We sell stepper motors and small motion parts from a catalogue to schools, labs and small machine shops. They keep asking for a ready-made motorized linear slide that they can bolt into a machine and run the same day.

1. Travel of 200 mm, level, with a flat load face that has threaded holes.
2. It carries 300 N pressing on that face, and moves this load at 95 mm/s with gentle starts of about 1 m/s².
3. It pushes with 110 N at low speed.
4. It returns to a position within 0.05 mm from either side, with no outside pull on the carriage.
5. It runs from the 24 V two-phase stepper drivers that customers already own, at 1.5 A a phase. Leads have at least 450 mm free; the motor lead withstands a 60 N pull.
6. It gives a home signal for a 5 to 24 V controller input. An over-run must not damage the sensor.
7. The motor joint uses the NEMA 17 face (22 mm pilot, four M3 on a 31 mm square), so that our longer motors fit later.
8. At most 350 mm long, 65 mm high, 60 mm wide and 1.3 kg, without free cable.
9. It bolts to a flat plate from above with M3 cap screws.
10. Dry indoor use inside a guarded machine. It may hold position all day, and can be moved by hand with the power off.
11. 1,500 a year, at a middle price: buyers compare us with belt kits, but expect proper guidance.
12. We mill, turn, grind, wind coils and assemble. Suppliers cover sheet metal, moulding, casting, extrusion, stamping, printing, circuit boards, finishing and standard parts. Our NEMA 17 motors sell in far larger numbers, so parts common to them can share tools.

## Design

**What 110 N and 95 mm/s ask of a small stepper**

The customer's driver settles the kind of motor. I take a 42 mm square motor, 34 mm long, with an estimated holding torque of 250 N mm, still to be tested. In full steps, the worst case, it runs with 0.707 of that: 177 N mm.

A belt is the cheap answer. A 16-tooth pulley of 2 mm pitch has a radius of 5.1 mm, so the motor pulls 177 / 5.1 = 35 N. It would need a reducer. A fine screw fails the other way: a lead of 1.59 mm needs 3,600 rpm for 95 mm/s. A four-start screw with a lead of 6.35 mm needs 900 rpm. A ball screw would waste less torque, but it costs more than this thrust needs.

With greased, filled acetal on a rolled screw (friction 0.1), the efficiency is about 0.74. The torque is 110 × 6.35 / 2π / 0.74 = 150 N mm, plus about 12 for nut preload and bearing drag: 162 against 177. That puts pull-out at about 120 N. The guide under full load may drag another 7 or 8 N, so the margin is thin.

**Fitting 200 mm of travel into 350 mm**

The length adds up as end block 10, free travel 202.7, carriage 50, nut flange and screw heads 6.3, bracket 15 and motor 34: 318 mm. A separate motor, with a coupling of about 25 mm and a thrust-bearing block of about 15 mm, would make 358 mm. The screw is therefore the motor's own shaft. Folding the motor beside the slide saves length but makes it at least 84 mm wide.

The screw runs above the guide, through the carriage. Its axis is 35 mm above the underside, which puts the load face at 46 mm and the top of the motor at 56 mm. The motor and bracket thus stand 10 mm above the load face, so a load plate that reaches over them needs a riser on the carriage.

**Guiding 300 N without a sagging span**

Two 8 mm round shafts held at their ends are cheaper. With simple supports over the 259 mm span, 300 N at the middle bends them 1.3 mm (150 × 259³ / (48 × 206,000 × 201)). Two size 15 rails beside the screw would be too wide, as their blocks alone take 64 mm. One size 15 miniature ball guide, screwed down along its length, avoids both problems.

The base is 6061 aluminium, 284 × 42 × 8 mm and about 253 g. The same base in steel would weigh about 730 g and take the slide past 1.3 kg. Fourteen counterbored M3 holes on a 40 × 32 mm grid let the customer bolt it from above, moving the carriage aside to reach them.

**Keeping both ends of the screw in line**

The rail is also the key that aligns the end pieces. It passes through a notch in each, and one flank is the datum for the base, end block and bracket. Each notch is 15.1 mm wide for a 15 mm rail, with all the play at the other flank, so scatter in rail width does not move the screw. Foot, notch and bore of each end piece are finished in one set-up.

The screw's tip bearing floats along its axis. It lies 283.5 mm from the motor's front bearing, and an offset of 0.14 mm bends the screw with only about 0.1 N (3EIδ/L³ on the 5.15 mm root). The carriage screws are tightened only once both ends of the screw are held, so the nut sets the carriage sideways. Height is not adjustable; the thread has 0.125 mm of radial room for it.

**Taking thrust inside the motor**

Two 635 ball bearings take the thrust, one each way. Each sees 110 N plus about 25 N of preload, and up to 175 N when the motor presses the carriage steadily against a stop; 220 N are allowed. A threaded ring sets that preload. A spring there would let the screw move whenever thrust exceeded it.

With the carriage at the far end, 224 mm of screw can be in compression. It buckles at π² × 193,000 × 34.5 / 224² = 1,300 N, far above the thrust.

The rotor is 26 mm across in a 26.12 mm bore, so the air gap is 0.06 mm. This small gap gives torque but demands accuracy: each cap's bearing seat and stator spigot are turned in one chucking.

**Removing play from the nut**

The thread has 0.1 mm of axial play. A second nut and a 15 N spring inside the carriage take it up. Each further newton of preload would cost 0.7 N mm of a thin torque margin. A steady pull of more than 15 N toward the screw's tip still shifts the carriage by that 0.1 mm.

**Home signal and over-run**

A slotted light sensor is sunk into the bracket's side, and a steel flag on the carriage breaks its beam 2.4 mm before the stop. Home lies 1.2 mm before the stop. If the carriage runs on, the nut's screw heads meet the bracket before the flag can touch the sensor. At the far end the carriage meets the end block after 1.5 mm. Both stops are metal on metal. With microsteps the motor runs at about 0.85 of its holding torque and can press on them with (212 − 12) / 1.36 = 147 N; a hit at full speed is harder and is to be tested.

**Which parts deserve tools**

At 1,500 a year, base, carriage, end block and bracket are milled and anodised: their accurate faces need machining anyway. The flag is laser-cut and bent. Motor caps are die-cast, and insulators, cable outlet and grommet are moulded, because our other motors share those tools. Spacers and lock ring are turned, coils are wound in place, and the small lead board is etched. Guide, screw, nut, bearings, finished cores, sensor, printed label and fasteners are bought.

**Leads and heat**

Neither cable moves with the carriage. Both are 500 mm long with free ends. The motor cable's moulded grommet hooks behind the outlet wall, to keep a pull off the solder joints. At 1.5 A the windings make 2 × 1.5² × 1.7 = 7.7 W, which leaves through the aluminium front cap, bracket and base.

**Assembly and service**

The rotor is bonded on the screw between its bearings, and the motor is closed around it. Bracket, carriage with nut and label, and tip bearing follow from the free end. The rail is screwed to the base from below, the drive is lowered over it, and the end block slides on along the rail. Sensor and flag come last. Changing the rail or an end piece means unbolting the slide from the machine, since those screws enter from underneath.

**Check against the brief**

1. Travel: met, 200 mm within 202.7 mm, with four M3 threads in the load face.
2. Load: met for 300 N anywhere on the face. At a corner it tilts the block with 300 × 25 = 7,500 N mm lengthwise and 300 × 17 = 5,100 N mm sideways; a size 15 block is rated at about 21,000 and 45,000. Moving it at 95 mm/s needs about 31 N for acceleration plus drag; motor torque at 900 rpm is to be tested.
3. Thrust: to be tested; 110 N against a calculated 120 N, less guide drag. If the motor falls short, it needs a longer stack.
4. Return within 0.05 mm: to be tested. One full step is 0.032 mm.
5. Supply and leads: met for 24 V, 1.5 A and 500 mm; the 60 N pull is to be tested.
6. Home signal and over-run: signal met; the output is NPN, so the controller's input must supply the current. Over-run is met for a steady push, as the flag keeps at least 0.3 mm from the sensor at the stop; the full-speed hit is still open.
7. NEMA 17 face: met, with the 22 mm pilot and four M3 on 31 mm. Fitting our longer motors stays open: each must first be built on its own lead screw, as a plain shaft cannot drive the slide.
8. Size and mass: met at 318 × 56 × 51.5 mm and 1.12 kg.
9. Mounting: met by the fourteen M3 holes; the screw heads underneath are sunk by 0.2 mm.
10. Use: hand movement is met by a screwdriver slot in the screw's tip; temperature when holding all day is to be tested. There is no cover against dirt.
11. Volume suits the processes; price is not costed, and must be compared with belt kits before release.
12. Shop and suppliers: met.

The screw's lead angle is 19°, so a load can drive it backward. Mounted upright, the slide can drop its load when current fails, as it has no brake; a label on the slide therefore limits it to level travel, and the catalogue must say the same. The label, 44 × 16 mm, is stuck to the carriage's plain side, opposite the flag, and also warns that the load can drop. There is no encoder either, so lost steps stay hidden until the next homing.

design.py (build123d, millimetres) builds the pieces and their assembly, and ends with product, the parts list, where each made piece names the folder of its shop programs. Its other words: bodies: what moves as one, the first standing still; joins: how the copies of a body hold; joints: a tree, each at 0 in the pose drawn; stops: copies that meet at the end of a range; couples: gears, screws, belts and cables; springs: their two ends; cables: drawn only; order: each copy with the way it comes from, and how far; show: about six seconds of the product at work; stands: false if it is held, hung or bolted down; mounted: what a wall, door or bench holds; set: formed after fitting; in_place: wound, tied or threaded where it sits; carries: the load of its use; yearly: how many are made in a year; spec: the ratings, loads, sizes and flows of such a product; lead: screwed in along its way; drives: what moves each axis; tools: tool points with their payload; tolerances: datums, sizes and fits that matter, by piece. Part 1 of 2:

FILE: design.py
"""Lead-screw slide, 200 mm stroke: NEMA 17 stepper, size 15 ball guide, one home sensor.

It lies on its side: x runs toward the motor, y from the underside to the load face, z across the base.
"""
from math import atan, cos, pi, radians, sin, sqrt, tan

from build123d import *


# Screws: clearance holes, thread pitches and counterbores
CLEAR = {2: 2.2, 2.5: 2.9, 3: 3.4, 4: 4.5}
PITCH = {2: 0.4, 2.5: 0.45, 3: 0.5, 4: 0.7}
HEAD_BORE = {2.5: 5, 3: 6, 4: 8}
DRILL_POINT = 140
EDGE = 0.3                                  # broken edges and lead-ins

# Base
BASE_L, WIDTH, BASE_T = 284, 42, 8
HOLE_PITCH, HOLE_COUNT, MOUNT_SPAN = 40, 7, 32
MOUNT_D, MOUNT_SINK = 3.5, 3                # for M3 cap screws
FOOT_SPAN, HEAD_SINK = 30, 4.2
FOOT_TAP, FOOT_DRILL = 7.3, 8.4
AXIS_H = 35                                 # screw axis above the underside
RISE = AXIS_H - BASE_T
RIB_W, RIB_H = 3, 2                         # the rail bears on one of two ribs, whose ends stop the end pieces

# Guide: MGN15C pattern, the rail tapped from below
RAIL_L, RAIL_W, RAIL_H, RAIL_TAP = 283, 15, 10, 8
RACE_H, RACE_R, GUIDE_PLAY = 6.5, 1.5, 0.03
GUIDE_H, BLOCK_W, BLOCK_GAP = 16, 32, 4
BLOCK_L, RETURN_L, WIPER_L = 26.7, 6, 1.7
BLOCK_HOLES, BLOCK_TAP = (20, 25), 4
NIPPLE_H, NIPPLE_TAP, WIPER_SCREW_SPAN, WIPER_TAP = 13, 3, 22, 4
RAIL_PLAY, RAIL_CHAMFER = 0.1, 0.5
NOTCH_H, NOTCH_RELIEF, NOTCH_LEAD = 10.1, 3, 0.6    # the rail is the key that lines up both end pieces
NOTCH_W = RAIL_W + RAIL_PLAY
# The rail's flank away from the sensor is the datum: the base's rib and both notches bear on it.
NOTCH_SHIFT = RAIL_PLAY / 2                         # all the play lies at the other flank

# End block and motor bracket
END_T, SHOULDER_H, CROWN_R, BLEND_R = 10, 29, 10, 5
TIP_BEARING = (5, 13, 4, 7.6)               # 695: bore, outside, width, inner ring
TIP_BEARING_X, TIP_FLOAT, TIP_LIP_D = 3, 0.5, 11.5      # the bearing floats along the axis
BRACKET_T, BRACKET_R, BRACKET_SINK = 15, 2, 3
POCKET_W, POCKET_FLOOR, POCKET_DEPTH, POCKET_R = 14.4, 12.5, 5.8, 2
NEMA_SQUARE, PILOT_D, PILOT_H, PILOT_PLAY = 31, 22, 2, 0.04     # NEMA 17 face

# Carriage
CARRIAGE_X = 158.3
CARRIAGE_L, CARRIAGE_W, CARRIAGE_H = 50, 34, 22
LIP_L, LIP_H = 3, 3
CARRIAGE_BORE, CARRIAGE_SINK = 12.7, 5.5    # the bore is reamed H7 and centres the nut
LOAD_HOLES, LOAD_TAP, LOAD_DRILL = (32, 25), 6, 7.5
SIDE_HOLE_PITCH, FLAG_HOLES_X, SPARE_HOLES_X, SIDE_HOLE_DROP = 6, 17.5, -2.5, 2
SHORT_TAP, SHORT_DRILL = 5, 5.8
LABEL_L, LABEL_H, LABEL_T, LABEL_R = 44, 16, 0.2, 2     # on the plain side, opposite the flag

# Rolled lead screw and anti-backlash nut: 1/4-16 stub Acme, four starts, right hand
SCREW_D, LEAD = 6.35, 6.35
STARTS, FLANK, PITCH_D, ROOT_D = 4, 29, 5.87, 5.15
NUT_MINOR, NUT_MAJOR, FLANK_PLAY = 5.4, 6.6, 0.05       # play on each, which the nut's spring takes up
JOURNAL_D, TIP_X, GLUE_PLAY = 5, 0.3, 0.02              # rotor and rear bearing slide on and are bonded
CLIP_GROOVE, CLIP_D, CLIP_T, CLIP_PLAY = 4, 9, 0.7, 0.05    # DIN 6799 size 4
TIP_SLOT_W, TIP_SLOT_DEPTH, CENTRE_DEPTH = 0.8, 1, 1.3
NUT_L, NUT_PLAY, NUT_NECK_D, NUT_NECK_L = 25, 0.04, 9.6, 7
TAKE_UP_D, TAKE_UP_L, TAKE_UP_GAP = 12, 8, 1            # the nut's second half, inside the carriage
DOG_W, DOG_L, DOG_PLAY = 3, 3.5, 0.1                    # two dogs keep the halves in step
SPRING_WIRE, SPRING_COILS, SPRING_FREE, SPRING_FITTED, NUT_PRELOAD = 1, 3, 17, 10, 15   # 2.2 N/mm, 15 N
FLANGE_T, NUT_CIRCLE, LOBE_R, NUT_SCREW = 3.8, 22.2, 3.6, 2.5

# Motor, 42 x 42 x 34: the short one of the series
FRONT_T, STACK_T, REAR_T = 8.5, 16, 9.5
CAP_CORNER, STACK_D, LAMINATION, SEAM = 4, 50, 0.5, 0.12
ROOM, ROOM_R, ROOM_DEPTH = 18.6, 4.3, 5.2   # for the coils' ends
FRONT_ROOM = 18.9                           # clears the insulator's gate, 0.5 proud; the rear one lies in the wire notch
CAP_DRAFT, CORE_DRAFT, CAST_FILLET, CAST_STOCK = 1, 3, 0.8, 0.4
SPIGOT_H, SPIGOT_PLAY, SHAFT_HOLE = 0.6, 0.01, 10.5
SPIGOT_ZONE, NOSE_BAND = 0.025, 0.03        # spigot, nose and bearing seat are turned in one chucking
TIE_HOLE, TIE_SINK, WIRE_NOTCH, WIRE_NOTCH_DEPTH = 3.2, 4, 10.4, 6.2
MOTOR_BEARING = (5, 19, 6, 9.2)             # 635: each takes the thrust one way, and bears 220 N along its axis
LOCK_D, LOCK_PITCH, LOCK_T = 20, 0.5, 2.4   # M20 x 0.5 ring on the rear bearing's outer ring, in place of a spring
LOCK_THREAD, LOCK_BORE = 3.5, 4.5           # the thread runs on past the ring, which takes up the scatter of stack, rotor and bearings
LOCK_HOLE, LOCK_HOLE_SPAN = 2, 15
STATOR_BORE, SHOE_D, YOKE, POLE_W, POLES, POLE_TEETH, SLOT_MOUTH = 26.12, 29.6, 18.3, 3.8, 8, 6, 1.4
ROTOR_D, ROTOR_TEETH, TOOTH_GAP, TOOTH_DEPTH = 26, 50, 0.95, 0.55
CUP_T, CUP_RECESS = 6.5, 0.5
STACK_BAND, ROTOR_BAND, GAP_BAND = 0.15, 0.1, 0.01            # the cores' lengths, and their faces at the air gap
MAGNET_D, MAGNET_BORE, MAGNET_T = 21, 8, 2
SPACER_D, SPACER_L = 7.5, 2                                   # reamed H7 for the journal
LINER_T, LINER_L, LINER_PLAY, WALL_H, WALL_R = 0.95, 7.5, 0.05, 3.3, 4
CHEEK_AT, CHEEK_W = 13.9, 10
COIL_FROM, COIL_TO, COIL_BUILD = 14.9, 17.25, 2.1             # room for six layers of seven turns
WIRE_D, TURNS, WIRE_RING = 0.3, 34, 16                        # 0.334 over the enamel; links run round on the ring
POST_R, POST_D, PEG_D, PEG_H, PEG_HEAD = 17.6, 1.9, 1.2, 1.7, 0.35
BOARD_T, BOARD_FROM, BOARD_EAR, BOARD_TO, BOARD_W, TAB_W = 0.8, 14.3, 18, 25, 17, 9
PAD_PITCH, PAD_HOLE, PEG_HOLE = 2, 0.9, 1.4
WINDING_PADS, CABLE_PADS = 19.6, 23.5       # both rows lie outside the insulator's wall, clear of the coils
MOULD_DRAFT, LINER_DRAFT = 1, 0.55

# Cable outlet and its grommet
OUTLET_L, OUTLET_W, OUTLET_H, OUTLET_EAVE, OUTLET_RIDGE = 16, 24, 9.5, 3.5, 8
OUTLET_HIP, OUTLET_TAIL, OUTLET_WALL = 4, 14, 1.4
OUTLET_ROOM, OUTLET_FLOOR = 9.8, 2.2
OUTLET_SCREW_X, OUTLET_SCREW_SPAN = 9.5, 17
MOTOR_CABLE_D, CABLE_H, NECK_D, COLLAR_D, COLLAR_T = 6.5, 4.1, 8, 9.6, 2
ANCHOR_W, ANCHOR_T, ANCHOR_PLAY = 17, 2, 0.2    # the grommet is moulded onto the jacket and hooks behind the wall
JACKET_PAST = 0.5
JACKET_FROM, JACKET_TO = -COLLAR_T - JACKET_PAST, OUTLET_WALL + ANCHOR_PLAY + ANCHOR_T + JACKET_PAST

# Home sensor (L-shaped slot type, its fork sunk into the bracket) and flag
SENSOR_L, SENSOR_W, SENSOR_T, FORK_L, FORK_H, SENSOR_SLOT = 12, 13.4, 4, 6, 8, 6
SENSOR_PROUD, BEAM, BEAM_H = 0.5, (0.8, 1.2), 2
SENSOR_HOLE_X, SENSOR_SCREW_SPAN, SENSOR_CABLE_D = 9.2, 8, 2.8
FLAG_T, FLAG_W, FLAG_BEND_R, FLAG_CORNER = 1, 6, 0.5, 0.8
FLAG_TAIL, FLAG_END, FLAG_SLOT, FLAG_BEND = -8, 12.7, (12.5, 2.7), (9, 13.9)
FLAG_TIP, BLADE_H, BLADE_FOOT = 18.7, 4.1, 3.5
FLAG_SCREW, FLAG_AHEAD = 2.5, 0.3           # a web under the front screw's head keeps the flag off the sensor

# Places along the slide
MID = WIDTH / 2
BRACKET_X = BASE_L - BRACKET_T
STACK_X = BASE_L + FRONT_T
REAR_X = STACK_X + STACK_T
ROTOR_X = STACK_X + STACK_T / 2
ROTOR_HALF = MAGNET_T / 2 - CUP_RECESS + CUP_T
FRONT_BEARING_X = ROTOR_X - ROTOR_HALF - SPACER_L - MOTOR_BEARING[2]
REAR_BEARING_X = ROTOR_X + ROTOR_HALF + SPACER_L
FRONT_SEAT = STACK_X - FRONT_BEARING_X
LOCK_X = REAR_BEARING_X + MOTOR_BEARING[2]
SCREW_END = LOCK_X + 1
THREAD_START = TIP_BEARING_X + TIP_BEARING[2]
OUTLET_X = REAR_X + REAR_T - OUTLET_L
SENSOR_SCREW_X = SENSOR_HOLE_X - SENSOR_PROUD
NUT_X = CARRIAGE_X + CARRIAGE_L / 2
NUT_NOSE = FLANGE_T - NUT_L
SPRING_SEAT = NUT_NOSE + NUT_NECK_L
FAR_STOP = END_T - (CARRIAGE_X - CARRIAGE_L / 2)
HOME_STOP = BRACKET_X - (NUT_X + FLANGE_T + NUT_SCREW)
STROKE, OVERTRAVEL = 200, 1.2
SCREW_TURN = -360 / LEAD * ((NUT_X - LEAD / STARTS / 2) % (LEAD / STARTS))


def pair(span, middle=0):
    return [middle - span / 2, middle + span / 2]


def grid(along, across):
    return [(u, v) for u in pair(along) for v in pair(across)]


def polar(radius, angle):
    return radius * cos(radians(angle)), radius * sin(radians(angle))


ROWS = [BASE_L / 2 + HOLE_PITCH * (i - (HOLE_COUNT - 1) / 2) for i in range(HOLE_COUNT)]
MOUNT_HOLES = [(x, y) for x in ROWS for y in pair(MOUNT_SPAN)]
RAIL_HOLES = [(x, 0) for x in ROWS]
FOOT_HOLES = [(x, y) for x in (END_T / 2, BASE_L - BRACKET_T / 2) for y in pair(FOOT_SPAN)]
RIBS = [(END_T, y) for y in pair(NOTCH_W + RIB_W, -NOTCH_SHIFT)]
NOTCH_FLANKS = pair(NOTCH_W, NOTCH_SHIFT)
NOTCH_CORNERS = [(NOTCH_H - RISE, y) for y in NOTCH_FLANKS]
WIPER_HOLES = [(y, RAIL_H) for y in pair(WIPER_SCREW_SPAN)]
NEMA_HOLES = grid(NEMA_SQUARE, NEMA_SQUARE)
NUT_HOLES = [polar(NUT_CIRCLE / 2, a) for a in (60, 180, 300)]
LOCK_HOLES = [(x, 0) for x in pair(LOCK_HOLE_SPAN)]
FLAG_HOLES = pair(SIDE_HOLE_PITCH, FLAG_HOLES_X)
SIDE_HOLES = pair(SIDE_HOLE_PITCH, SPARE_HOLES_X) + FLAG_HOLES
POLE_ANGLES = [360 / POLES * i for i in range(POLES)]
POST_ANGLES = pair(360 / POLES, 90)
PEGS = [polar(POST_R, a) for a in POST_ANGLES]
PADS = [PAD_PITCH * (i - 1.5) for i in range(4)]


def turned(profile):
    """A solid of revolution about z through (radius, z) corners."""
    with BuildPart() as solid:
        with BuildSketch(Plane.XZ):
            Polygon(*profile, align=None)
        revolve(axis=Axis.Z)
    return solid.part


def tapped(d, thread, drilled):
    """A blind tapped hole down from z = 0, with its countersink and drill point."""
    core = (d - PITCH[d]) / 2
    point = core / tan(radians(DRILL_POINT / 2))
    return turned([(0, 0), (0, -drilled - point), (core, -drilled), (core, -thread), (d / 2, -thread),
                   (d / 2, -EDGE), (d / 2 + EDGE, 0)])


def facing(origin, normal):
    return Location(Plane(origin, z_dir=normal))


def make_base():
    with BuildPart() as base:
        Box(BASE_L, WIDTH, BASE_T, align=(Align.MIN, Align.CENTER, Align.MIN))
        chamfer(base.edges().filter_by(Plane.XY), EDGE)
        with Locations([(x, y, BASE_T) for x, y in RIBS]):
            Box(BRACKET_X - END_T, RIB_W, RIB_H, align=(Align.MIN, Align.CENTER, Align.MIN))
        chamfer(base.edges().group_by(Axis.Z)[-1], EDGE)
        with Locations([(x, y, BASE_T) for x, y in MOUNT_HOLES]):
            CounterBoreHole(MOUNT_D / 2, HEAD_BORE[3] / 2, MOUNT_SINK)
        with Locations([facing((x, y, 0), (0, 0, -1)) for x, y in RAIL_HOLES + FOOT_HOLES]):
            CounterBoreHole(CLEAR[4] / 2, HEAD_BORE[4] / 2, HEAD_SINK)
    return base.part


def foot_cuts(thickness):
    """The rail notch and two M4 holes in the foot of an end piece; the foot faces -x."""
    with BuildPart() as cuts:
        with BuildSketch():
            with Locations((-RISE, NOTCH_SHIFT)):
                Rectangle(2 * NOTCH_H, NOTCH_W)
            with Locations([(-RISE, y) for y in NOTCH_FLANKS]):
                RegularPolygon(NOTCH_LEAD, 4)
            with Locations(NOTCH_CORNERS):
                Circle(NOTCH_RELIEF / 2)
        extrude(amount=thickness)
        hole = tapped(4, FOOT_TAP, FOOT_DRILL)
        with Locations([facing((-RISE, y, thickness / 2), (-1, 0, 0)) for y in pair(FOOT_SPAN)]):
            add(hole)
    return cuts.part


def end_block_outline():
    shoulder = SHOULDER_H - AXIS_H
    with BuildSketch() as outline:
        with BuildLine():
            for side in (1, -1):
                FilletPolyline((-RISE, side * MID), (shoulder, side * MID), (shoulder, side * CROWN_R),
                               (0, side * CROWN_R), radius=BLEND_R)
            ThreePointArc((0, CROWN_R), (CROWN_R, 0), (0, -CROWN_R))
            Line((-RISE, -MID), (-RISE, MID))
        make_face()
    return outline.sketch


def make_end_block():
    lip, seat, floor = TIP_LIP_D / 2, TIP_BEARING[1] / 2, TIP_BEARING_X - TIP_FLOAT
    with BuildPart() as block:
        extrude(end_block_outline(), END_T, dir=(0, 0, 1))
        chamfer(block.edges().filter_by(Plane.XY), EDGE)
        add(turned([(0, 0), (lip + EDGE, 0), (lip, EDGE), (lip, floor), (seat, floor), (seat, END_T - EDGE),
                    (seat + EDGE, END_T), (0, END_T)]), mode=Mode.SUBTRACT)
        add(foot_cuts(END_T), mode=Mode.SUBTRACT)
    return block.part


def bracket_outline():
    with BuildSketch() as outline:
        with Locations((-RISE, 0)):
            Rectangle(RISE + MID, WIDTH, align=(Align.MIN, Align.CENTER))
        fillet(outline.vertices().group_by(Axis.X)[-1], BRACKET_R)
    return outline.sketch


def make_motor_bracket():
    bore = PILOT_D / 2
    with BuildPart() as bracket:
        extrude(bracket_outline(), BRACKET_T)
        chamfer(bracket.edges().filter_by(Plane.XY), EDGE)
        add(turned([(0, 0), (bore + EDGE, 0), (bore, EDGE), (bore, BRACKET_T - EDGE), (bore + EDGE, BRACKET_T),
                    (0, BRACKET_T)]), mode=Mode.SUBTRACT)
        with Locations([facing((x, y, 0), (0, 0, -1)) for x, y in NEMA_HOLES]):
            CounterBoreHole(CLEAR[3] / 2, HEAD_BORE[3] / 2, BRACKET_SINK)
        add(foot_cuts(BRACKET_T), mode=Mode.SUBTRACT)
        with BuildSketch():                 # pocket for the sensor's fork
            with Locations((0, MID)):
                RectangleRounded(POCKET_W, 2 * (MID - POCKET_FLOOR), POCKET_R)
        extrude(amount=POCKET_DEPTH, mode=Mode.SUBTRACT)
        hole = tapped(3, SHORT_TAP, SHORT_DRILL)
        with Locations([facing((x, MID, SENSOR_SCREW_X), (0, 1, 0)) for x in pair(SENSOR_SCREW_SPAN)]):
            add(hole, mode=Mode.SUBTRACT)
    return bracket.part


def make_carriage():
    """About the screw's axis (x); the load face is +z and the flag's side -y."""
    top, end = CARRIAGE_H / 2, CARRIAGE_L / 2
    with BuildPart() as carriage:
        with BuildSketch(Plane.XZ):
            Rectangle(CARRIAGE_L, CARRIAGE_H)
            with Locations((end, -top)):
                Rectangle(LIP_L, LIP_H, align=Align.MAX)
        extrude(amount=CARRIAGE_W / 2, both=True)
        chamfer(carriage.edges().group_by(Axis.Z)[-1], EDGE)
        with Locations(facing((end, 0, 0), (1, 0, 0))):
            CounterSinkHole(CARRIAGE_BORE / 2, CARRIAGE_BORE / 2 + 2 * EDGE, counter_sink_angle=90)
        with Locations([(x, y, top) for x, y in grid(*BLOCK_HOLES)]):
            CounterBoreHole(CLEAR[3] / 2, HEAD_BORE[3] / 2, CARRIAGE_SINK)
        load_hole = tapped(3, LOAD_TAP, LOAD_DRILL)
        with Locations([(x, y, top) for x, y in grid(*LOAD_HOLES)]):
            add(load_hole, mode=Mode.SUBTRACT)
        nut_hole = tapped(NUT_SCREW, SHORT_TAP, SHORT_DRILL)
        with Locations([facing((end, y, z), (1, 0, 0)) for z, y in NUT_HOLES]):
            add(nut_hole, mode=Mode.SUBTRACT)
        side_hole = tapped(FLAG_SCREW, SHORT_TAP, SHORT_DRILL)
        with Locations([facing((x, -CARRIAGE_W / 2, -SIDE_HOLE_DROP), (0, -1, 0)) for x in SIDE_HOLES]):
            add(side_hole, mode=Mode.SUBTRACT)
    return carriage.part


def make_label():
    """z = 0 is the adhesive side."""
    with BuildPart() as label:
        with BuildSketch():
            RectangleRounded(LABEL_L, LABEL_H, LABEL_R)
        extrude(amount=LABEL_T)
    return label.part


def groove_width(d, inside=False):
    """The width of the thread's groove at diameter d, in the screw or in the nut."""
    opening = (d - PITCH_D) * tan(radians(FLANK / 2))
    return LEAD / STARTS / 2 + FLANK_PLAY + (-opening if inside else opening)


def thread_groove(floor_d, mouth_d):
    """One turn of one start, beginning on +x at z = 0."""
    floor, mouth = (groove_width(d, floor_d > mouth_d) / 2 for d in (floor_d, mouth_d))
    with BuildPart() as groove:
        with BuildLine() as path:
            Helix(LEAD, LEAD, PITCH_D / 2)
        with BuildSketch(Plane.XZ):
            Polygon((floor_d / 2, -floor), (mouth_d / 2, -mouth), (mouth_d / 2, mouth), (floor_d / 2, floor), align=None)
        sweep(path=path.line, is_frenet=True)
    return groove.part


def groove_places(start, end, shift=0):
    pitch = LEAD / STARTS
    return [(0, 0, pitch * i + shift) for i in range(int(start // pitch) - STARTS, int(end // pitch) + 2)]


def make_lead_screw():
    """Rolled rod with turned ends, the motor's shaft and the screw in one; z is the place along the slide."""
    journal, crest, bonded, groove = JOURNAL_D / 2, SCREW_D / 2, (JOURNAL_D - GLUE_PLAY) / 2, CLIP_GROOVE / 2
    clip, centre = TIP_BEARING_X - CLIP_T - CLIP_PLAY, CENTRE_DEPTH * tan(radians(30))
    seat_end = FRONT_BEARING_X + MOTOR_BEARING[2]
    with BuildPart() as screw:
        add(turned([(0, TIP_X + CENTRE_DEPTH), (centre, TIP_X),
                    (journal - EDGE, TIP_X), (journal, TIP_X + EDGE), (journal, clip), (groove, clip),
                    (groove, TIP_BEARING_X), (journal, TIP_BEARING_X), (journal, THREAD_START),
                    (crest, THREAD_START), (crest, FRONT_BEARING_X), (journal, FRONT_BEARING_X), (journal, seat_end),
                    (bonded, seat_end + EDGE), (bonded, SCREW_END - EDGE), (bonded - EDGE, SCREW_END),
                    (centre, SCREW_END), (0, SCREW_END - CENTRE_DEPTH)]))
        turn = thread_groove(ROOT_D, SCREW_D + 0.2)
        with Locations(groove_places(THREAD_START, FRONT_BEARING_X)):
            add(turn, mode=Mode.SUBTRACT)
        with Locations((0, 0, TIP_X)):      # slot for turning it by hand
            Box(JOURNAL_D, TIP_SLOT_W, 2 * TIP_SLOT_DEPTH, mode=Mode.SUBTRACT)
    return screw.part


def nut_flange_outline():
    with BuildSketch() as outline:
        Polygon(*NUT_HOLES, align=None)
        offset(amount=LOBE_R)
    return outline.sketch


def make_lead_nut():
    """The spring holds its thread against the flanks that face the tip."""
    body, neck = (CARRIAGE_BORE - NUT_PLAY) / 2, NUT_NECK_D / 2
    with BuildPart() as nut:
        extrude(nut_flange_outline(), FLANGE_T)
        add(turned([(0, 0), (0, NUT_NOSE), (neck, NUT_NOSE), (neck, SPRING_SEAT), (body - EDGE, SPRING_SEAT),
                    (body, SPRING_SEAT + EDGE), (body, 0)]))
        with Locations(NUT_HOLES):
            Hole(CLEAR[NUT_SCREW] / 2)
        Hole(NUT_MINOR / 2)
        turn = thread_groove(NUT_MAJOR, NUT_MINOR - 0.2)
        with Locations(groove_places(NUT_NOSE, FLANGE_T, FLANK_PLAY)):
            add(turn, mode=Mode.SUBTRACT)
        with Locations((0, 0, NUT_NOSE)):   # slot for the dogs
            Box(TAKE_UP_D, DOG_W + DOG_PLAY, 2 * DOG_L, mode=Mode.SUBTRACT)
    return nut.part


def make_take_up_nut():
    """About the lead nut's origin; the spring holds its thread against the flanks that face the motor."""
    head, neck, bore = TAKE_UP_D / 2, NUT_NECK_D / 2, NUT_MINOR / 2
    face, seat = NUT_NOSE - TAKE_UP_GAP, SPRING_SEAT - SPRING_FITTED
    end = face - TAKE_UP_L
    with BuildPart() as nut:
        add(turned([(bore, face), (bore, end), (head - EDGE, end), (head, end + EDGE), (head, seat), (neck, seat), (neck, face)]))
        turn = thread_groove(NUT_MAJOR, NUT_MINOR - 0.2)
        with Locations(groove_places(end, face, -FLANK_PLAY)):
            add(turn, mode=Mode.SUBTRACT)
        with BuildSketch(Plane.XY.offset(face)):            # dogs
            Circle(neck)
            Circle(NUT_MAJOR / 2 + 0.1, mode=Mode.SUBTRACT)
            Rectangle(TAKE_UP_D, DOG_W, mode=Mode.INTERSECT)
        extrude(amount=DOG_L)
    return nut.part


def make_nut_spring():
    return ring(TAKE_UP_D - 2 * SPRING_WIRE, TAKE_UP_D, SPRING_FITTED, 0)


def blade_outline():
    """The flag's blade as (x, z) corners, from the bend downward."""
    (first, last), root, foot = FLAG_BEND, -FLAG_BEND_R, FLAG_T - BLADE_H
    return [(first, root), (first, root - 1.2 * FLAG_T), (FLAG_END, root - 1.2 * FLAG_T), (FLAG_TIP - BLADE_FOOT, foot),
            (FLAG_TIP, foot), (FLAG_TIP, FLAG_T), (last + 0.9 * FLAG_T, FLAG_T), (last + FLAG_T / 2, root)]


def flag_blade():
    with BuildSketch() as blade:
        Polygon(*blade_outline(), align=None)
        fillet(blade.vertices().group_by(Axis.X)[-1], FLAG_CORNER)
    return blade.sketch


def flag_plate():
    (first, last), side = FLAG_BEND, FLAG_W / 2
    tangent = side - FLAG_T - FLAG_BEND_R
    (length, width), web = FLAG_SLOT, (SIDE_HOLE_PITCH - FLAG_SCREW) / 2 - FLAG_AHEAD
    with BuildSketch() as plate:
        Polygon((FLAG_TAIL, -side), (FLAG_END, -side), (FLAG_END, 0), (last, tangent), (first - FLAG_T, tangent),
                (first - FLAG_T, side), (FLAG_TAIL, side), align=None)
        fillet(plate.vertices().group_by(Axis.X)[0] + plate.vertices().group_by(Axis.Y)[0].sort_by(Axis.X)[-1:], FLAG_CORNER)
        with Locations((first - FLAG_T / 2, tangent)):      # bend relief
            Circle(FLAG_T / 2, mode=Mode.SUBTRACT)
        for start, end in ((-length / 2, web - FLAG_T), (web, length / 2)):
            with Locations(((start + end) / 2, 0)):
                SlotOverall(end - start, width, mode=Mode.SUBTRACT)
    return plate.sketch


def make_flag():
    (first, last), outer = FLAG_BEND, FLAG_BEND_R + FLAG_T
    with BuildPart() as flag:
        extrude(flag_plate(), FLAG_T)
        with BuildSketch(Plane.YZ.offset(first)):
            with Locations((FLAG_W / 2 - outer, -FLAG_BEND_R)):
                Circle(outer)
                Circle(FLAG_BEND_R, mode=Mode.SUBTRACT)
                Rectangle(outer, outer, align=Align.MIN, mode=Mode.INTERSECT)
        extrude(amount=last - first)
        extrude(Plane.XZ.offset(-FLAG_W / 2) * flag_blade(), FLAG_T, dir=(0, -1, 0))
    return flag.part


def octagon(apothem, corner):
    with BuildSketch() as outline:
        RegularPolygon(apothem, POLES, major_radius=False, rotation=180 / POLES)
        fillet(outline.vertices(), corner)
    return outline.sketch


def cap_hull(front):
    """The outside of a die-cast motor cap; z = 0 is the face on the stack."""
    top = FRONT_T + CAST_STOCK if front else REAR_T
    with BuildPart() as hull:
        with BuildSketch(Plane.XY.offset(-CAST_STOCK)) as outline:
            Rectangle(WIDTH, WIDTH)
            chamfer(outline.vertices(), CAP_CORNER)
            fillet(outline.vertices(), CAST_FILLET)
        extrude(amount=top + CAST_STOCK, taper=CAP_DRAFT)
        if front:
            with BuildSketch(Plane.XY.offset(top)):
                Circle(PILOT_D / 2 + CAST_STOCK)
            extrude(amount=PILOT_H, taper=CORE_DRAFT)
            fillet(hull.edges().filter_by_position(Axis.Z, top - 0.01, top + 0.01).sort_by(SortBy.LENGTH)[-1], CAST_FILLET)
        else:
            chamfer(hull.edges().group_by(Axis.Z)[-1], EDGE)
            with BuildSketch(Plane.XY.offset(top - TIE_SINK)):
                with Locations(NEMA_HOLES):
                    Circle(HEAD_BORE[3] / 2)
            extrude(amount=TIE_SINK, taper=-CORE_DRAFT, mode=Mode.SUBTRACT)
            with BuildSketch(Plane.XY.offset(top)):         # cored for the lock ring's thread
                Circle((LOCK_D - LOCK_PITCH) / 2 - EDGE)
            extrude(amount=CAST_STOCK - LOCK_BORE, taper=CORE_DRAFT, mode=Mode.SUBTRACT)
    return hull.part


def cap_casting(front):
    slope, nose = tan(radians(CORE_DRAFT)), -SPIGOT_H - CAST_STOCK
    hub, seat, hole = STATOR_BORE / 2 + EDGE, MOTOR_BEARING[1] / 2 - EDGE, SHAFT_HOLE / 2 - EDGE
    floor, top = FRONT_SEAT - CAST_STOCK, FRONT_T + PILOT_H + 1
    bottom = seat - slope * (floor - nose)
    with BuildPart() as room:
        mouth = octagon(FRONT_ROOM if front else ROOM, ROOM_R)
        extrude(Plane.XY.offset(-CAST_STOCK) * mouth, ROOM_DEPTH + CAST_STOCK, taper=CORE_DRAFT)
        boss = turned([(0, nose), (hub, nose), (hub + slope * (ROOM_DEPTH - nose), ROOM_DEPTH), (0, ROOM_DEPTH)])
        add(boss, mode=Mode.SUBTRACT)
        fillet(room.edges().group_by(Axis.Z)[-1], CAST_FILLET)
    with BuildPart() as casting:
        add(cap_hull(front))
        add(boss)
        add(room.part, mode=Mode.SUBTRACT)
        if front:
            add(turned([(0, nose), (seat, nose), (bottom, floor - CAST_FILLET), (bottom - 0.3 * CAST_FILLET, floor - 0.3 * CAST_FILLET),
                        (bottom - CAST_FILLET, floor), (hole, floor), (hole - slope * (top - floor), top), (0, top)]), mode=Mode.SUBTRACT)
        else:
            add(turned([(0, nose), (seat, nose), (bottom, floor), (0, floor)]), mode=Mode.SUBTRACT)
            with BuildSketch(Plane.XY.offset(-CAST_STOCK)):         # way for the lead board's tab and its joints
                with Locations((0, MID)):
                    Rectangle(WIRE_NOTCH, 2 * (MID - COIL_TO + 1))
            extrude(amount=WIRE_NOTCH_DEPTH + CAST_STOCK, taper=CORE_DRAFT, mode=Mode.SUBTRACT)
    return casting.part


def cap_inner_cuts(depth):
    """What the lathe takes from the open side: the rim, the spigot for the stator's bore, the bearing seat."""
    spigot, seat, hole = (STATOR_BORE - SPIGOT_PLAY) / 2, MOTOR_BEARING[1] / 2, SHAFT_HOLE / 2
    return turned([(0, -STACK_T), (WIDTH, -STACK_T), (WIDTH, 0), (spigot, 0), (spigot, -SPIGOT_H + EDGE / 2),
                   (spigot - EDGE / 2, -SPIGOT_H), (seat + EDGE, -SPIGOT_H), (seat, EDGE - SPIGOT_H),
                   (seat, depth), (hole, depth), (hole, STACK_T), (0, STACK_T)])


def make_front_cap():
    pilot, top = (PILOT_D - PILOT_PLAY) / 2, FRONT_T + PILOT_H
    with BuildPart() as cap:
        add(cap_casting(True))
        add(cap_inner_cuts(FRONT_SEAT), mode=Mode.SUBTRACT)
        add(turned([(0, top), (pilot - EDGE, top), (pilot, top - EDGE), (pilot, FRONT_T), (WIDTH, FRONT_T), (WIDTH, top + 1),
                    (0, top + 1)]), mode=Mode.SUBTRACT)
        with Locations(NEMA_HOLES):         # M3 through: tie screws from behind, mounting screws from the front
            Hole(3 / 2)
    return cap.part


def make_rear_cap():
    major, core = LOCK_D / 2, (LOCK_D - LOCK_PITCH) / 2
    with BuildPart() as cap:
        add(cap_casting(False))
        add(cap_inner_cuts(REAR_T), mode=Mode.SUBTRACT)
        with Locations((0, 0, REAR_T)):     # thread for the lock ring, with its run-out
            add(turned([(0, 0), (0, -LOCK_BORE), (core, -LOCK_BORE), (core, -LOCK_THREAD), (major, -LOCK_THREAD), (major, -EDGE / 2),
                        (major + EDGE / 2, 0)]), mode=Mode.SUBTRACT)
        with Locations(NEMA_HOLES):
            Hole(CLEAR[3] / 2)
        with BuildSketch(Plane.XZ.offset(-MID)):            # M2.5 for the cable outlet
            with Locations([(x, OUTLET_X + OUTLET_SCREW_X - REAR_X) for x in pair(OUTLET_SCREW_SPAN)]):
                Circle(2.5 / 2)
        extrude(amount=SHORT_TAP, mode=Mode.SUBTRACT)
    return cap.part


def stack_outline():
    with BuildSketch() as outline:
        Rectangle(WIDTH, WIDTH)
        Circle(STACK_D / 2, mode=Mode.INTERSECT)
    return outline.sketch


def make_stator_stack():
    step, outline = 360 / ROTOR_TEETH, stack_outline()
    with BuildSketch() as slots:
        add(octagon(YOKE, 1))
        Circle(SHOE_D / 2, mode=Mode.SUBTRACT)
        with PolarLocations(YOKE, POLES):
            Rectangle(YOKE, POLE_W, mode=Mode.SUBTRACT)
    with BuildSketch() as seam:
        Circle(STACK_D)
        add(offset(outline, -SEAM, kind=Kind.INTERSECTION, mode=Mode.PRIVATE), mode=Mode.SUBTRACT)
    with BuildPart() as stack:
        with BuildSketch():
            add(outline)
            add(slots.sketch, mode=Mode.SUBTRACT)
            Circle(STATOR_BORE / 2, mode=Mode.SUBTRACT)
            with PolarLocations(SHOE_D / 2, POLES, 180 / POLES):
                Rectangle(2 * (SHOE_D - STATOR_BORE), SLOT_MOUTH, mode=Mode.SUBTRACT)
            for i in range(1, POLE_TEETH):
                with PolarLocations(STATOR_BORE / 2, POLES, step * (i - POLE_TEETH / 2)):
                    Rectangle(2 * TOOTH_DEPTH, TOOTH_GAP, mode=Mode.SUBTRACT)
            with Locations(NEMA_HOLES):
                Circle(TIE_HOLE / 2, mode=Mode.SUBTRACT)
        extrude(amount=STACK_T)
        with BuildSketch(*[Plane.XY.offset(LAMINATION * i) for i in range(1, round(STACK_T / LAMINATION))]):
            add(seam.sketch)
        extrude(amount=SEAM / 2, both=True, mode=Mode.SUBTRACT)
    return stack.part


def liner_section(thinning):
    """The U that lines one slot: a pole's flank, the yoke, the next pole's flank."""
    with BuildSketch() as section:
        for inset, mode in ((thinning, Mode.ADD), (LINER_T - thinning, Mode.SUBTRACT)):
            with BuildSketch(mode=mode):
                add(octagon(YOKE - LINER_PLAY - inset, WALL_R - inset))
                with PolarLocations(YOKE / 2, POLES):
                    Rectangle(YOKE + 2, POLE_W + 2 * (LINER_PLAY + inset), mode=Mode.SUBTRACT)
        RegularPolygon(SHOE_D / 2 + thinning, POLES, major_radius=False, rotation=180 / POLES, mode=Mode.SUBTRACT)
    return section.faces().sort_by_distance((*polar(YOKE, 180 / POLES), 0))[0]


def insulator_with(peg):
    """z = 0 lies on the stack; the slot liners reach down into it."""
    outside, saddle = YOKE - LINER_PLAY, POLE_W + 2 * (LINER_PLAY + LINER_T)
    with BuildSketch() as wall:
        add(octagon(outside, WALL_R))
        add(octagon(outside - LINER_T, WALL_R - LINER_T), mode=Mode.SUBTRACT)
    with BuildPart() as liner:
        thinning = LINER_L * tan(radians(LINER_DRAFT))
        loft([liner_section(0), Plane.XY.offset(-LINER_L) * liner_section(thinning)], ruled=True)
    with BuildPart() as insulator:
        with BuildSketch():
            add(wall.sketch)
            with PolarLocations(POST_R + POST_D / 4, 2, POST_ANGLES[0], 720 / POLES):       # posts for the lead board
                SlotCenterToCenter(POST_D / 2, POST_D)
            add(octagon(outside, WALL_R), mode=Mode.INTERSECT)
        extrude(amount=WALL_H)
        with BuildSketch():
            with PolarLocations(CHEEK_AT, POLES):
                Rectangle(outside - EDGE - CHEEK_AT, saddle, align=(Align.MIN, Align.CENTER))
        extrude(amount=LINER_T)
        with BuildSketch():
            with PolarLocations(CHEEK_AT, POLES):
                Rectangle(LINER_T, CHEEK_W, align=(Align.MIN, Align.CENTER))
        extrude(amount=WALL_H)
        with PolarLocations(0, POLES):
            add(liner.part)
        with Locations([(x, y, WALL_H) for x, y in PEGS]):
            add(peg)
    return insulator.part


def make_front_insulator():
    peg = PEG_D / 2
    return insulator_with(turned([(0, 0), (peg, 0), (peg, PEG_H - EDGE), (peg - EDGE / 2, PEG_H), (0, PEG_H)]))


def make_rear_insulator():
    """The same moulding, its two pegs heat-staked over the lead board."""
    peg, head, top = PEG_D / 2, POST_D / 2, BOARD_T + PEG_HEAD
    return insulator_with(turned([(0, 0), (peg, 0), (peg, BOARD_T), (head, BOARD_T), (head, top), (0, top)]))


def make_coil():
    """Round the pole on +x, about the middle of the stack."""
    across, along = POLE_W + 2 * (LINER_PLAY + LINER_T), STACK_T + 2 * LINER_T
    with BuildPart() as coil:
        with BuildSketch(Plane.YZ.offset(COIL_FROM)):
            RectangleRounded(across + 2 * COIL_BUILD, along + 2 * COIL_BUILD, COIL_BUILD + LINER_T)
            Rectangle(across, along, mode=Mode.SUBTRACT)
        extrude(amount=COIL_TO - COIL_FROM)
    return coil.part


def board_outline():
    half = [(BOARD_W / 2, BOARD_FROM), (BOARD_W / 2, BOARD_EAR - 1.3), (BOARD_W / 2 - 1.3, BOARD_EAR), (TAB_W / 2, BOARD_EAR),
            (TAB_W / 2, BOARD_TO)]
    with BuildSketch() as outline:
        Polygon(*half, *[(-x, y) for x, y in reversed(half)], align=None)
        fillet(outline.vertices(), 0.6)
    return outline.sketch


def make_lead_board():
    with BuildPart() as board:
        extrude(board_outline(), BOARD_T)
        with Locations(PEGS):
            Hole(PEG_HOLE / 2)
        with Locations([(x, y) for x in PADS for y in (WINDING_PADS, CABLE_PADS)]):
            Hole(PAD_HOLE / 2)
    return board.part


def make_rotor_cup():
    """z = 0 is the middle of the rotor."""
    with BuildPart() as cup:
        with BuildSketch(Plane.XY.offset(ROTOR_HALF - CUP_T)):
            Circle(ROTOR_D / 2)
            with PolarLocations(ROTOR_D / 2, ROTOR_TEETH):
                Rectangle(2 * TOOTH_DEPTH, TOOTH_GAP, mode=Mode.SUBTRACT)
        extrude(amount=CUP_T)
        Cylinder(MAGNET_D / 2 + 0.05, MAGNET_T, mode=Mode.SUBTRACT)
        with Locations((0, 0, ROTOR_HALF)):
            CounterSinkHole(JOURNAL_D / 2, JOURNAL_D / 2 + EDGE, counter_sink_angle=90)
    return cup.part


def ring(bore, outside, length, edge):
    with BuildPart() as part:
        Cylinder(outside / 2, length, align=(Align.CENTER, Align.CENTER, Align.MIN))
        if edge:
            chamfer(part.edges().filter_by(GeomType.CIRCLE), edge)
        Hole(bore / 2)
    return part.part


def make_magnet():
    return ring(MAGNET_BORE, MAGNET_D, MAGNET_T, 0.1)


def make_spacer():
    with BuildPart() as spacer:
        add(ring(JOURNAL_D, SPACER_D, SPACER_L, 0))
        chamfer(spacer.edges().filter_by(GeomType.CIRCLE).group_by(SortBy.RADIUS)[0], EDGE)
    return spacer.part


def ball_track(size, play):
    _, _, width, inner = size
    with BuildPart() as track:
        with Locations((0, 0, width / 2)):
            Torus(inner / 2 + width / 6, width / 4 + play)
    return track.part


def make_inner_ring(size):
    with BuildPart() as part:
        add(ring(size[0], size[3], size[2], 0))
        add(ball_track(size, 0.02), mode=Mode.SUBTRACT)
    return part.part


def make_outer_ring(size):
    """With its two shields."""
    _, outside, width, inner = size
    with BuildPart() as part:
        add(ring(inner + 0.1, outside, width, EDGE))
        add(ball_track(size, 0))
        with Locations((0, 0, 0), (0, 0, width)):
            Cylinder(outside / 2 - 1.2, 0.3, mode=Mode.SUBTRACT)
    return part.part


def make_lock_ring():
    """z = 0 bears on the rear bearing's outer ring; a pin driver turns it."""
    with BuildPart() as lock:
        add(ring(SHAFT_HOLE, LOCK_D, LOCK_T, EDGE))
        with Locations(LOCK_HOLES):
            Hole(LOCK_HOLE / 2)
    return lock.part


def make_e_clip():
    with BuildPart() as clip:
        with BuildSketch():
            Circle(CLIP_D / 2)
            Circle(CLIP_GROOVE / 2, mode=Mode.SUBTRACT)
            Polygon((0, -1.67), (2, -1.67), (CLIP_D / 2, -2.2), (CLIP_D / 2, 2.2), (2, 1.67), (0, 1.67), align=None, mode=Mode.SUBTRACT)
            with PolarLocations(CLIP_GROOVE / 2, 2, 120, 240):
                Circle(1.2, mode=Mode.SUBTRACT)
        extrude(amount=CLIP_T)
    return clip.part


def arch(d, flare):
    """The grommet's section: round over the cable, square down to the motor's side; flare is the draft of each flank."""
    with BuildSketch() as section:
        with BuildLine():
            Polyline((-d / 2, CABLE_H), (-d / 2 - flare, 0), (d / 2 + flare, 0), (d / 2, CABLE_H))
            ThreePointArc((d / 2, CABLE_H), (0, CABLE_H + d / 2), (-d / 2, CABLE_H))
        make_face()
    return section.sketch


def outlet_roof(drop):
    """All that lies under the outlet's gabled and hipped top, lowered by drop."""
    eave, ridge = OUTLET_EAVE - drop, OUTLET_H - drop
    with BuildPart() as roof:
        with BuildSketch(Plane.YZ):
            Polygon((-OUTLET_W / 2, 0), (OUTLET_W / 2, 0), (OUTLET_W / 2, eave), (OUTLET_RIDGE / 2, ridge),
                    (-OUTLET_RIDGE / 2, ridge), (-OUTLET_W / 2, eave), align=None)
        extrude(amount=OUTLET_L)
        split(bisect_by=Plane((OUTLET_L - OUTLET_HIP, 0, ridge), z_dir=(1, 0, 1)), keep=Keep.BOTTOM)
    return roof.part


def outlet_hull():
    hip = OUTLET_L - OUTLET_HIP
    screws = [(OUTLET_SCREW_X, y) for y in pair(OUTLET_SCREW_SPAN)]
    with BuildPart() as hull:
        with BuildSketch() as plan:
            Polygon((0, -OUTLET_W / 2), (hip, -OUTLET_W / 2), (OUTLET_L, -OUTLET_TAIL / 2), (OUTLET_L, OUTLET_TAIL / 2),
                    (hip, OUTLET_W / 2), (0, OUTLET_W / 2), align=None)
            fillet(plan.vertices(), 0.6)
        extrude(amount=OUTLET_H + 1, taper=MOULD_DRAFT)
        add(outlet_roof(0), mode=Mode.INTERSECT)
        with BuildSketch(Plane.XY.offset(OUTLET_FLOOR)):
            with Locations(screws):
                Circle(HEAD_BORE[2.5] / 2)
        extrude(amount=OUTLET_H, taper=-MOULD_DRAFT, mode=Mode.SUBTRACT)
        with Locations(screws):
            Hole(CLEAR[2.5] / 2)
    return hull.part


def make_cable_outlet():
    bay = OUTLET_SCREW_X - HEAD_BORE[2.5] / 2 - 2 * OUTLET_WALL
    with BuildPart() as rooms:              # for the solder joints and the grommet's anchor
        with BuildSketch():
            with Locations((OUTLET_L - OUTLET_WALL, 0)):
                RectangleRounded(OUTLET_L - 3 * OUTLET_WALL, OUTLET_ROOM, EDGE, align=(Align.MAX, Align.CENTER))
                RectangleRounded(1.8, OUTLET_TAIL - 0.6, EDGE, align=(Align.MAX, Align.CENTER))
        extrude(amount=OUTLET_H, taper=MOULD_DRAFT)
        with BuildSketch():
            with Locations((OUTLET_WALL, 0)):
                RectangleRounded(bay, OUTLET_W - 2 * OUTLET_WALL, 0.6, align=(Align.MIN, Align.CENTER))
        extrude(amount=OUTLET_H, taper=MOULD_DRAFT)
        add(outlet_roof(OUTLET_WALL - 0.1), mode=Mode.INTERSECT)
    with BuildPart() as outlet:
        add(outlet_hull())
        add(rooms.part, mode=Mode.SUBTRACT)
        extrude(Plane.YZ * arch(NECK_D, 0.1), 2 * OUTLET_WALL, dir=(1, 0, 0), mode=Mode.SUBTRACT)
    return outlet.part


def grommet_hull():
    neck, wing, top = OUTLET_WALL + ANCHOR_PLAY, ANCHOR_W / 2, CABLE_H + NECK_D / 2 - 0.1
    with BuildPart() as grommet:
        extrude(Plane.YZ * arch(COLLAR_D, -0.1), COLLAR_T, dir=(-1, 0, 0))
        chamfer(grommet.faces().sort_by(Axis.X)[0].edges().sort_by(Axis.Z)[1:], 2 * EDGE)
        extrude(Plane.YZ * arch(NECK_D, -0.1), neck, dir=(1, 0, 0))
        with BuildSketch(Plane.YZ.offset(neck)):            # the anchor takes the cable's pull, 60 N, to the outlet's wall
            Polygon((0.1 - wing, 0), (wing - 0.1, 0), (wing, CABLE_H), (MOTOR_CABLE_D / 2, top), (-MOTOR_CABLE_D / 2, top),
                    (-wing, CABLE_H), align=None)
        extrude(amount=ANCHOR_T)
    return grommet.part


def make_motor_cable():
    """The end of the jacket that lies in the grommet's mould; the rest of the cable stands under "cables"."""
    with BuildPart() as jacket:
        with BuildSketch(Plane.YZ.offset(JACKET_FROM)):
            with Locations((0, CABLE_H)):
                Circle(MOTOR_CABLE_D / 2)
        extrude(amount=JACKET_TO - JACKET_FROM)
    return jacket.part


def make_grommet():
    with BuildPart() as grommet:
        add(grommet_hull())
        with Locations(facing((0, 0, CABLE_H), (1, 0, 0))):
            Hole(MOTOR_CABLE_D / 2)
    return grommet.part


def make_sensor():
    """z = 0 is the bracket's side, x = 0 the face toward the carriage."""
    with BuildPart() as sensor:
        Box(SENSOR_L, SENSOR_W, SENSOR_T, align=(Align.MIN, Align.CENTER, Align.MIN))
        with BuildSketch(Plane.YZ) as fork:
            Rectangle(SENSOR_W, FORK_H, align=(Align.CENTER, Align.MAX))
            chamfer(fork.vertices().group_by(Axis.Y)[0], 0.7)
            with Locations((0, -FORK_H)):
                Rectangle(SENSOR_SLOT, 2 * SENSOR_SLOT, mode=Mode.SUBTRACT)
        extrude(amount=FORK_L)
        chamfer(sensor.edges().group_by(Axis.Z)[-1], 0.2)
        with Locations([(SENSOR_HOLE_X, y) for y in pair(SENSOR_SCREW_SPAN)]):
            Hole(3.2 / 2)
        with Locations((0, 0, SENSOR_T / 2)):               # indicator window
            Box(0.6, 2, 1.2, mode=Mode.SUBTRACT)
        with Locations((FORK_L / 2, 0, BEAM_H - FORK_H)):   # the beam's two slits
            Box(BEAM[0], SENSOR_SLOT + 0.6, BEAM[1], mode=Mode.SUBTRACT)
    return sensor.part


def rail_section(play=0):
    with BuildSketch() as section:
        Rectangle(RAIL_W + 2 * play, RAIL_H + play, align=(Align.CENTER, Align.MIN))
        chamfer(section.vertices(), RAIL_CHAMFER)
        with Locations([(y, RACE_H) for y in pair(RAIL_W)]):
            Circle(RACE_R - play, mode=Mode.SUBTRACT)
    return section.sketch


def make_rail():
    with BuildPart() as rail:
        extrude(Plane.YZ * rail_section(), RAIL_L / 2, both=True)
        with BuildSketch():                 # lead-in for the end block's notch
            with Locations(grid(RAIL_L, RAIL_W)):
                RegularPolygon(NOTCH_LEAD, 4)
        extrude(amount=RAIL_H, mode=Mode.SUBTRACT)
        with Locations([(x - BASE_L / 2, 0) for x in ROWS]):
            Cylinder(4 / 2, 2 * RAIL_TAP, mode=Mode.SUBTRACT)
    return rail.part


def block_section(inset):
    with BuildSketch() as section:
        with Locations((0, BLOCK_GAP)):
            Rectangle(BLOCK_W - 2 * inset, GUIDE_H - BLOCK_GAP - inset, align=(Align.CENTER, Align.MIN))
        chamfer(section.vertices(), EDGE + inset)
        add(rail_section(GUIDE_PLAY), mode=Mode.SUBTRACT)
    return section.sketch


def make_ball_block():
    with BuildPart() as block:
        extrude(Plane.YZ * block_section(0), BLOCK_L / 2, both=True)
        with Locations([(x, y, GUIDE_H) for x, y in grid(*BLOCK_HOLES)]):
            Hole(3 / 2, BLOCK_TAP)
        with Locations([facing((x, y, z), (1, 0, 0)) for x in pair(BLOCK_L) for y, z in WIPER_HOLES]):
            Hole(2 / 2, WIPER_TAP)
    return block.part


def make_return_cap():
    with BuildPart() as cap:
        extrude(Plane.YZ.offset(BLOCK_L / 2) * block_section(0.3), RETURN_L)
        with Locations([facing((BLOCK_L / 2, y, z), (1, 0, 0)) for y, z in WIPER_HOLES]):
            Hole(CLEAR[2] / 2)
        with Locations(facing((BLOCK_L / 2, 0, NIPPLE_H), (1, 0, 0))):      # grease port, M3
            Hole(3 / 2)
    return cap.part

def make_wiper():
    face = BLOCK_L / 2 + RETURN_L
    with BuildPart() as wiper:
        extrude(Plane.YZ.offset(face) * block_section(0.4), WIPER_L)
        with BuildSketch(Plane.YZ.offset(face)):            # notch at the grease port
            with Locations((0, GUIDE_H)):
                SlotCenterToCenter(2 * (GUIDE_H - NIPPLE_H), 4, rotation=90)
        extrude(amount=WIPER_L, mode=Mode.SUBTRACT)
        with Locations([facing((face, y, z), (1, 0, 0)) for y, z in WIPER_HOLES]):
            Hole(CLEAR[2] / 2)
    return wiper.part


def make_grease_nipple():
    with BuildPart() as nipple:
        add(turned([*shank(3, NIPPLE_TAP), (1.5, WIPER_L + 3), (0.8, WIPER_L + 3.6), (0, WIPER_L + 3.6)]))
        with BuildSketch(Plane.XY.offset(WIPER_L)):
            RegularPolygon(2, 6, major_radius=False)
        extrude(amount=2.5)
    return nipple.part


def shank(d, length):
    return [(0, -length), (0.38 * d, -length), (d / 2, 0.12 * d - length), (d / 2, 0)]


def make_socket_screw(d, length):
    head, key = {2.5: (4.5, 2), 4: (7, 3)}[d]
    with BuildPart() as screw:
        add(turned([*shank(d, length), (head / 2, 0), (head / 2, 0.9 * d), (0.45 * head, d), (0, d)]))
        with BuildSketch(Plane.XY.offset(d)):
            RegularPolygon(key / 2, 6, major_radius=False)
        extrude(amount=-0.55 * d, mode=Mode.SUBTRACT)
    return screw.part


def make_pan_screw(d, length):
    head, high = {2: (4, 1.6), 2.5: (5, 2.1), 3: (5.6, 2.4)}[d]
    with BuildPart() as screw:
        add(turned([*shank(d, length), (head / 2, 0), (head / 2, high), (0, high)]))
        fillet(screw.edges().filter_by(GeomType.CIRCLE).group_by(Axis.Z)[-1], 0.55 * high)
        for plane in (Plane.XZ, Plane.YZ):
            with BuildSketch(plane):
                Polygon((-d / 2, high), (-d / 6, high / 3), (d / 6, high / 3), (d / 2, high), align=None)
            extrude(amount=d / 9, both=True, mode=Mode.SUBTRACT)
    return screw.part


def upright(x, height):
    """x along the slide, z away from the underside."""
    return Location(Plane((x, height, MID), x_dir=(1, 0, 0), z_dir=(0, 1, 0)))


def on_axis(x, height=AXIS_H):
    """z along the screw toward the motor, x away from the underside, y toward the sensor's side."""
    return Location(Plane((x, height, MID), x_dir=(0, 1, 0), z_dir=(1, 0, 0)))


FLIP = Rot(0, 180, 0)
AT_BLOCK, AT_CARRIAGE = upright(CARRIAGE_X, BASE_T), upright(CARRIAGE_X, AXIS_H)
AT_FRONT, AT_REAR = on_axis(STACK_X) * FLIP, on_axis(REAR_X)
AT_OUTLET, AT_SENSOR = Pos(OUTLET_X, AXIS_H, WIDTH), Pos(BRACKET_X - SENSOR_PROUD, AXIS_H, WIDTH)
AT_FLAG = Pos(CARRIAGE_X + FLAG_HOLES_X, AXIS_H - SIDE_HOLE_DROP, MID + CARRIAGE_W / 2)
AT_LABEL = Pos(CARRIAGE_X, AXIS_H, MID - CARRIAGE_W / 2) * FLIP

if __name__ == "__main__":
    frame_screw, nut_screw, outlet_screw = make_socket_screw(4, 10), make_socket_screw(NUT_SCREW, 8), make_socket_screw(2.5, 5)
    carriage_screw, motor_screw, tie_screw = make_pan_screw(3, 20), make_pan_screw(3, 16), make_pan_screw(3, 25)
    sensor_screw, flag_screw = make_pan_screw(3, 8), make_pan_screw(FLAG_SCREW, 5)
    return_cap, wiper, wiper_screw, coil = make_return_cap(), make_wiper(), make_pan_screw(2, 10), make_coil()
    cup, spacer = make_rotor_cup(), make_spacer()
    inner_ring, outer_ring = make_inner_ring(MOTOR_BEARING), make_outer_ring(MOTOR_BEARING)
    assembly = Compound(children=[
        upright(0, 0) * make_base(),  # Base-1
        on_axis(0) * make_end_block(),  # End block-1
        on_axis(BRACKET_X) * make_motor_bracket(),  # Motor bracket-1
        upright(BASE_L / 2, BASE_T) * make_rail(),  # Rail-1
        *[upright(x, HEAD_SINK) * FLIP * frame_screw for x in ROWS],  # Rail screw
        *[upright(x, HEAD_SINK) * Pos(0, y) * FLIP * frame_screw for x, y in FOOT_HOLES],  # Corner screw
        AT_BLOCK * make_ball_block(),  # Ball block-1
        *[AT_BLOCK * Rot(0, 0, a) * return_cap for a in (0, 180)],  # Return cap
        *[AT_BLOCK * Rot(0, 0, a) * wiper for a in (0, 180)],  # Wiper
        *[AT_BLOCK * Rot(0, 0, a) * facing((BLOCK_L / 2 + RETURN_L + WIPER_L, y, z), (1, 0, 0)) * wiper_screw
          for a in (0, 180) for y, z in WIPER_HOLES],  # Wiper screw
        on_axis(CARRIAGE_X - BLOCK_L / 2 - RETURN_L, BASE_T + NIPPLE_H) * FLIP * make_grease_nipple(),  # Grease nipple-1
        AT_CARRIAGE * make_carriage(),  # Carriage-1
        *[AT_CARRIAGE * Pos(x, y, CARRIAGE_H / 2 - CARRIAGE_SINK) * carriage_screw for x, y in grid(*BLOCK_HOLES)],  # Carriage screw
        on_axis(NUT_X) * make_lead_nut(),  # Lead nut-1
        on_axis(NUT_X) * make_take_up_nut(),  # Take-up nut-1
        on_axis(NUT_X + SPRING_SEAT - SPRING_FITTED) * make_nut_spring(),  # Nut spring-1
        *[on_axis(NUT_X + FLANGE_T) * Pos(x, y) * nut_screw for x, y in NUT_HOLES],  # Nut screw
        AT_FLAG * make_flag(),  # Flag-1
        *[AT_FLAG * Pos(x, 0, FLAG_T) * flag_screw for x in pair(SIDE_HOLE_PITCH)],  # Flag screw
        AT_LABEL * make_label(),  # Label-1
        AT_SENSOR * make_sensor(),  # Home sensor-1
        *[AT_SENSOR * Pos(SENSOR_HOLE_X, y, SENSOR_T) * sensor_screw for y in pair(SENSOR_SCREW_SPAN)],  # Sensor screw
        on_axis(0) * Rot(0, 0, SCREW_TURN) * make_lead_screw(),  # Lead screw-1
        on_axis(TIP_BEARING_X) * make_inner_ring(TIP_BEARING),  # Tip bearing inner-1
        on_axis(TIP_BEARING_X) * make_outer_ring(TIP_BEARING),  # Tip bearing outer-1
        on_axis(TIP_BEARING_X - CLIP_T) * make_e_clip(),  # E-clip-1
        *[on_axis(x) * inner_ring for x in (FRONT_BEARING_X, REAR_BEARING_X)],  # Motor bearing inner
        *[on_axis(x) * outer_ring for x in (FRONT_BEARING_X, REAR_BEARING_X)],  # Motor bearing outer
        *[on_axis(x) * spacer for x in (ROTOR_X - ROTOR_HALF - SPACER_L, ROTOR_X + ROTOR_HALF)],  # Spacer
        *[on_axis(ROTOR_X) * turn * cup for turn in (FLIP, Rot(0, 0, 180 / ROTOR_TEETH))],  # Rotor cup
        on_axis(ROTOR_X - MAGNET_T / 2) * make_magnet(),  # Rotor magnet-1
        on_axis(LOCK_X) * make_lock_ring(),  # Lock ring-1
        AT_FRONT * make_front_cap(),  # Front cap-1
        on_axis(STACK_X) * make_stator_stack(),  # Stator stack-1
        AT_FRONT * make_front_insulator(),  # Front insulator-1
        AT_REAR * make_rear_insulator(),  # Rear insulator-1
        *[on_axis(ROTOR_X) * Rot(0, 0, a) * coil for a in POLE_ANGLES],  # Coil
        AT_REAR * Pos(0, 0, WALL_H) * make_lead_board(),  # Lead board-1
        AT_REAR * make_rear_cap(),  # Rear cap-1
        *[AT_REAR * Pos(x, y, REAR_T - TIE_SINK) * tie_screw for x, y in NEMA_HOLES],  # Tie screw
        *[on_axis(BRACKET_X + BRACKET_SINK) * Pos(x, y) * FLIP * motor_screw for x, y in NEMA_HOLES],  # Motor screw
        AT_OUTLET * make_cable_outlet(),  # Cable outlet-1
        AT_OUTLET * make_grommet(),  # Grommet-1
        AT_OUTLET * make_motor_cable(),  # Motor cable-1
        *[AT_OUTLET * Pos(OUTLET_SCREW_X, y, OUTLET_FLOOR) * outlet_screw for y in pair(OUTLET_SCREW_SPAN)],  # Outlet screw
    ])


def copies(name, last, first=1):
    return [f"{name}-{i}" for i in range(first, last + 1)]


def thread(d, start, way, length, male=False, pitch=None):
    return {"male": male, "d": d, "pitch": pitch or PITCH[d], "from": list(start),
            "to": list(Vector(start) + Vector(way).normalized() * length)}


def put(names, way, travel):
    return {"put": [names] if isinstance(names, str) else names, "from": way, "travel": travel}


def keyed_to_rail(thickness, inner_face, bore):
    """An end piece's bore and free flank, measured from its foot, its notch's datum flank and the face on the ribs' ends."""
    datum, free = NOTCH_FLANKS
    foot, flank, middle = -RISE, RAIL_H / 2 - RISE, thickness / 2
    return {"datums": [[foot, datum - RIB_W, middle], [flank, datum, middle], [foot + RIB_H / 2, datum - RIB_W / 2, inner_face]],
            "features": [{"at": [0, 0, middle], "d": bore, "size": "H7", "position": BORE_ZONE},
                         {"at": [flank, free, middle], "place": FLANK_BAND}]}


def centred_in_stator():
    """A motor cap's spigot and nose, which set the gaps round the rotor, measured from its rim, its bearing seat and a screw hole."""
    spigot, seat = (STATOR_BORE - SPIGOT_PLAY) / 2, MOTOR_BEARING[1] / 2
    return {"datums": [[0, 1 - MID, 0], [seat, 0, ROOM_DEPTH / 2], [*NEMA_HOLES[0], ROOM_DEPTH / 2]],
            "features": [{"at": [spigot, 0, -SPIGOT_H / 2], "size": "js6", "position": SPIGOT_ZONE},
                         {"at": [(spigot + seat) / 2, 0, -SPIGOT_H], "place": NOSE_BAND}]}


def cable(d, finish, place, points, first, last):
    """A fixed cable through points given about place, with its direction at both ends."""
    spots = [Vector(p) for p in points]
    ways = [Vector(first), *[(b - a).normalized() + (c - b).normalized() for a, b, c in zip(spots, spots[1:], spots[2:])], Vector(last)]
    return {"d": d, "finish": finish,
            "through": [["frame", list((place * Pos(p)).position), list(((place * Pos(w)).position - place.position).normalized())]
                        for p, w in zip(spots, ways)]}


def over_coils(start, end, height, radius=WIRE_RING):
    """Points of a winding wire that runs over the coils' ends and comes down on the coil at the angle end."""
    return [*[(*polar(radius, start + (end - start) * i / 5), height) for i in range(5)], (*polar(radius, end), COIL_END)]


COIL_END, OVER_BOARD = LINER_T + COIL_BUILD, WALL_H + BOARD_T + 0.25
FROM_MOTOR, FROM_TIP, FROM_TOP, FROM_UNDER, FROM_SIDE = [1, 0, 0], [-1, 0, 0], [0, 1, 0], [0, -1, 0], [0, 0, 1]
BLACK, MOTOR_BLACK = "#1d2029 anodised", "#232229 paint"
GUIDE = f"miniature linear ball guide MGN15C, rail {RAIL_L} tapped M4 from below"
CORE_STEEL = "electrical steel M400-50A"
STATOR = (f"hybrid stepper motor stator core NEMA 17, {WIDTH} x {STACK_T} +-{STACK_BAND}, {POLES} poles, "
          f"insulated laminations of {LAMINATION}, bore honed to {STATOR_BORE} +{GAP_BAND}/0")
ROTOR = (f"hybrid stepper motor rotor core, ground to {ROTOR_D} 0/-{GAP_BAND} x {2 * ROTOR_HALF:g} +-{ROTOR_BAND}, {ROTOR_TEETH} teeth, "
         "laminated cups set half a tooth apart and bonded to their NdFeB magnet")
THRUST_BEARING = "deep-groove ball bearing 635-2Z, 5 x 19 x 6"
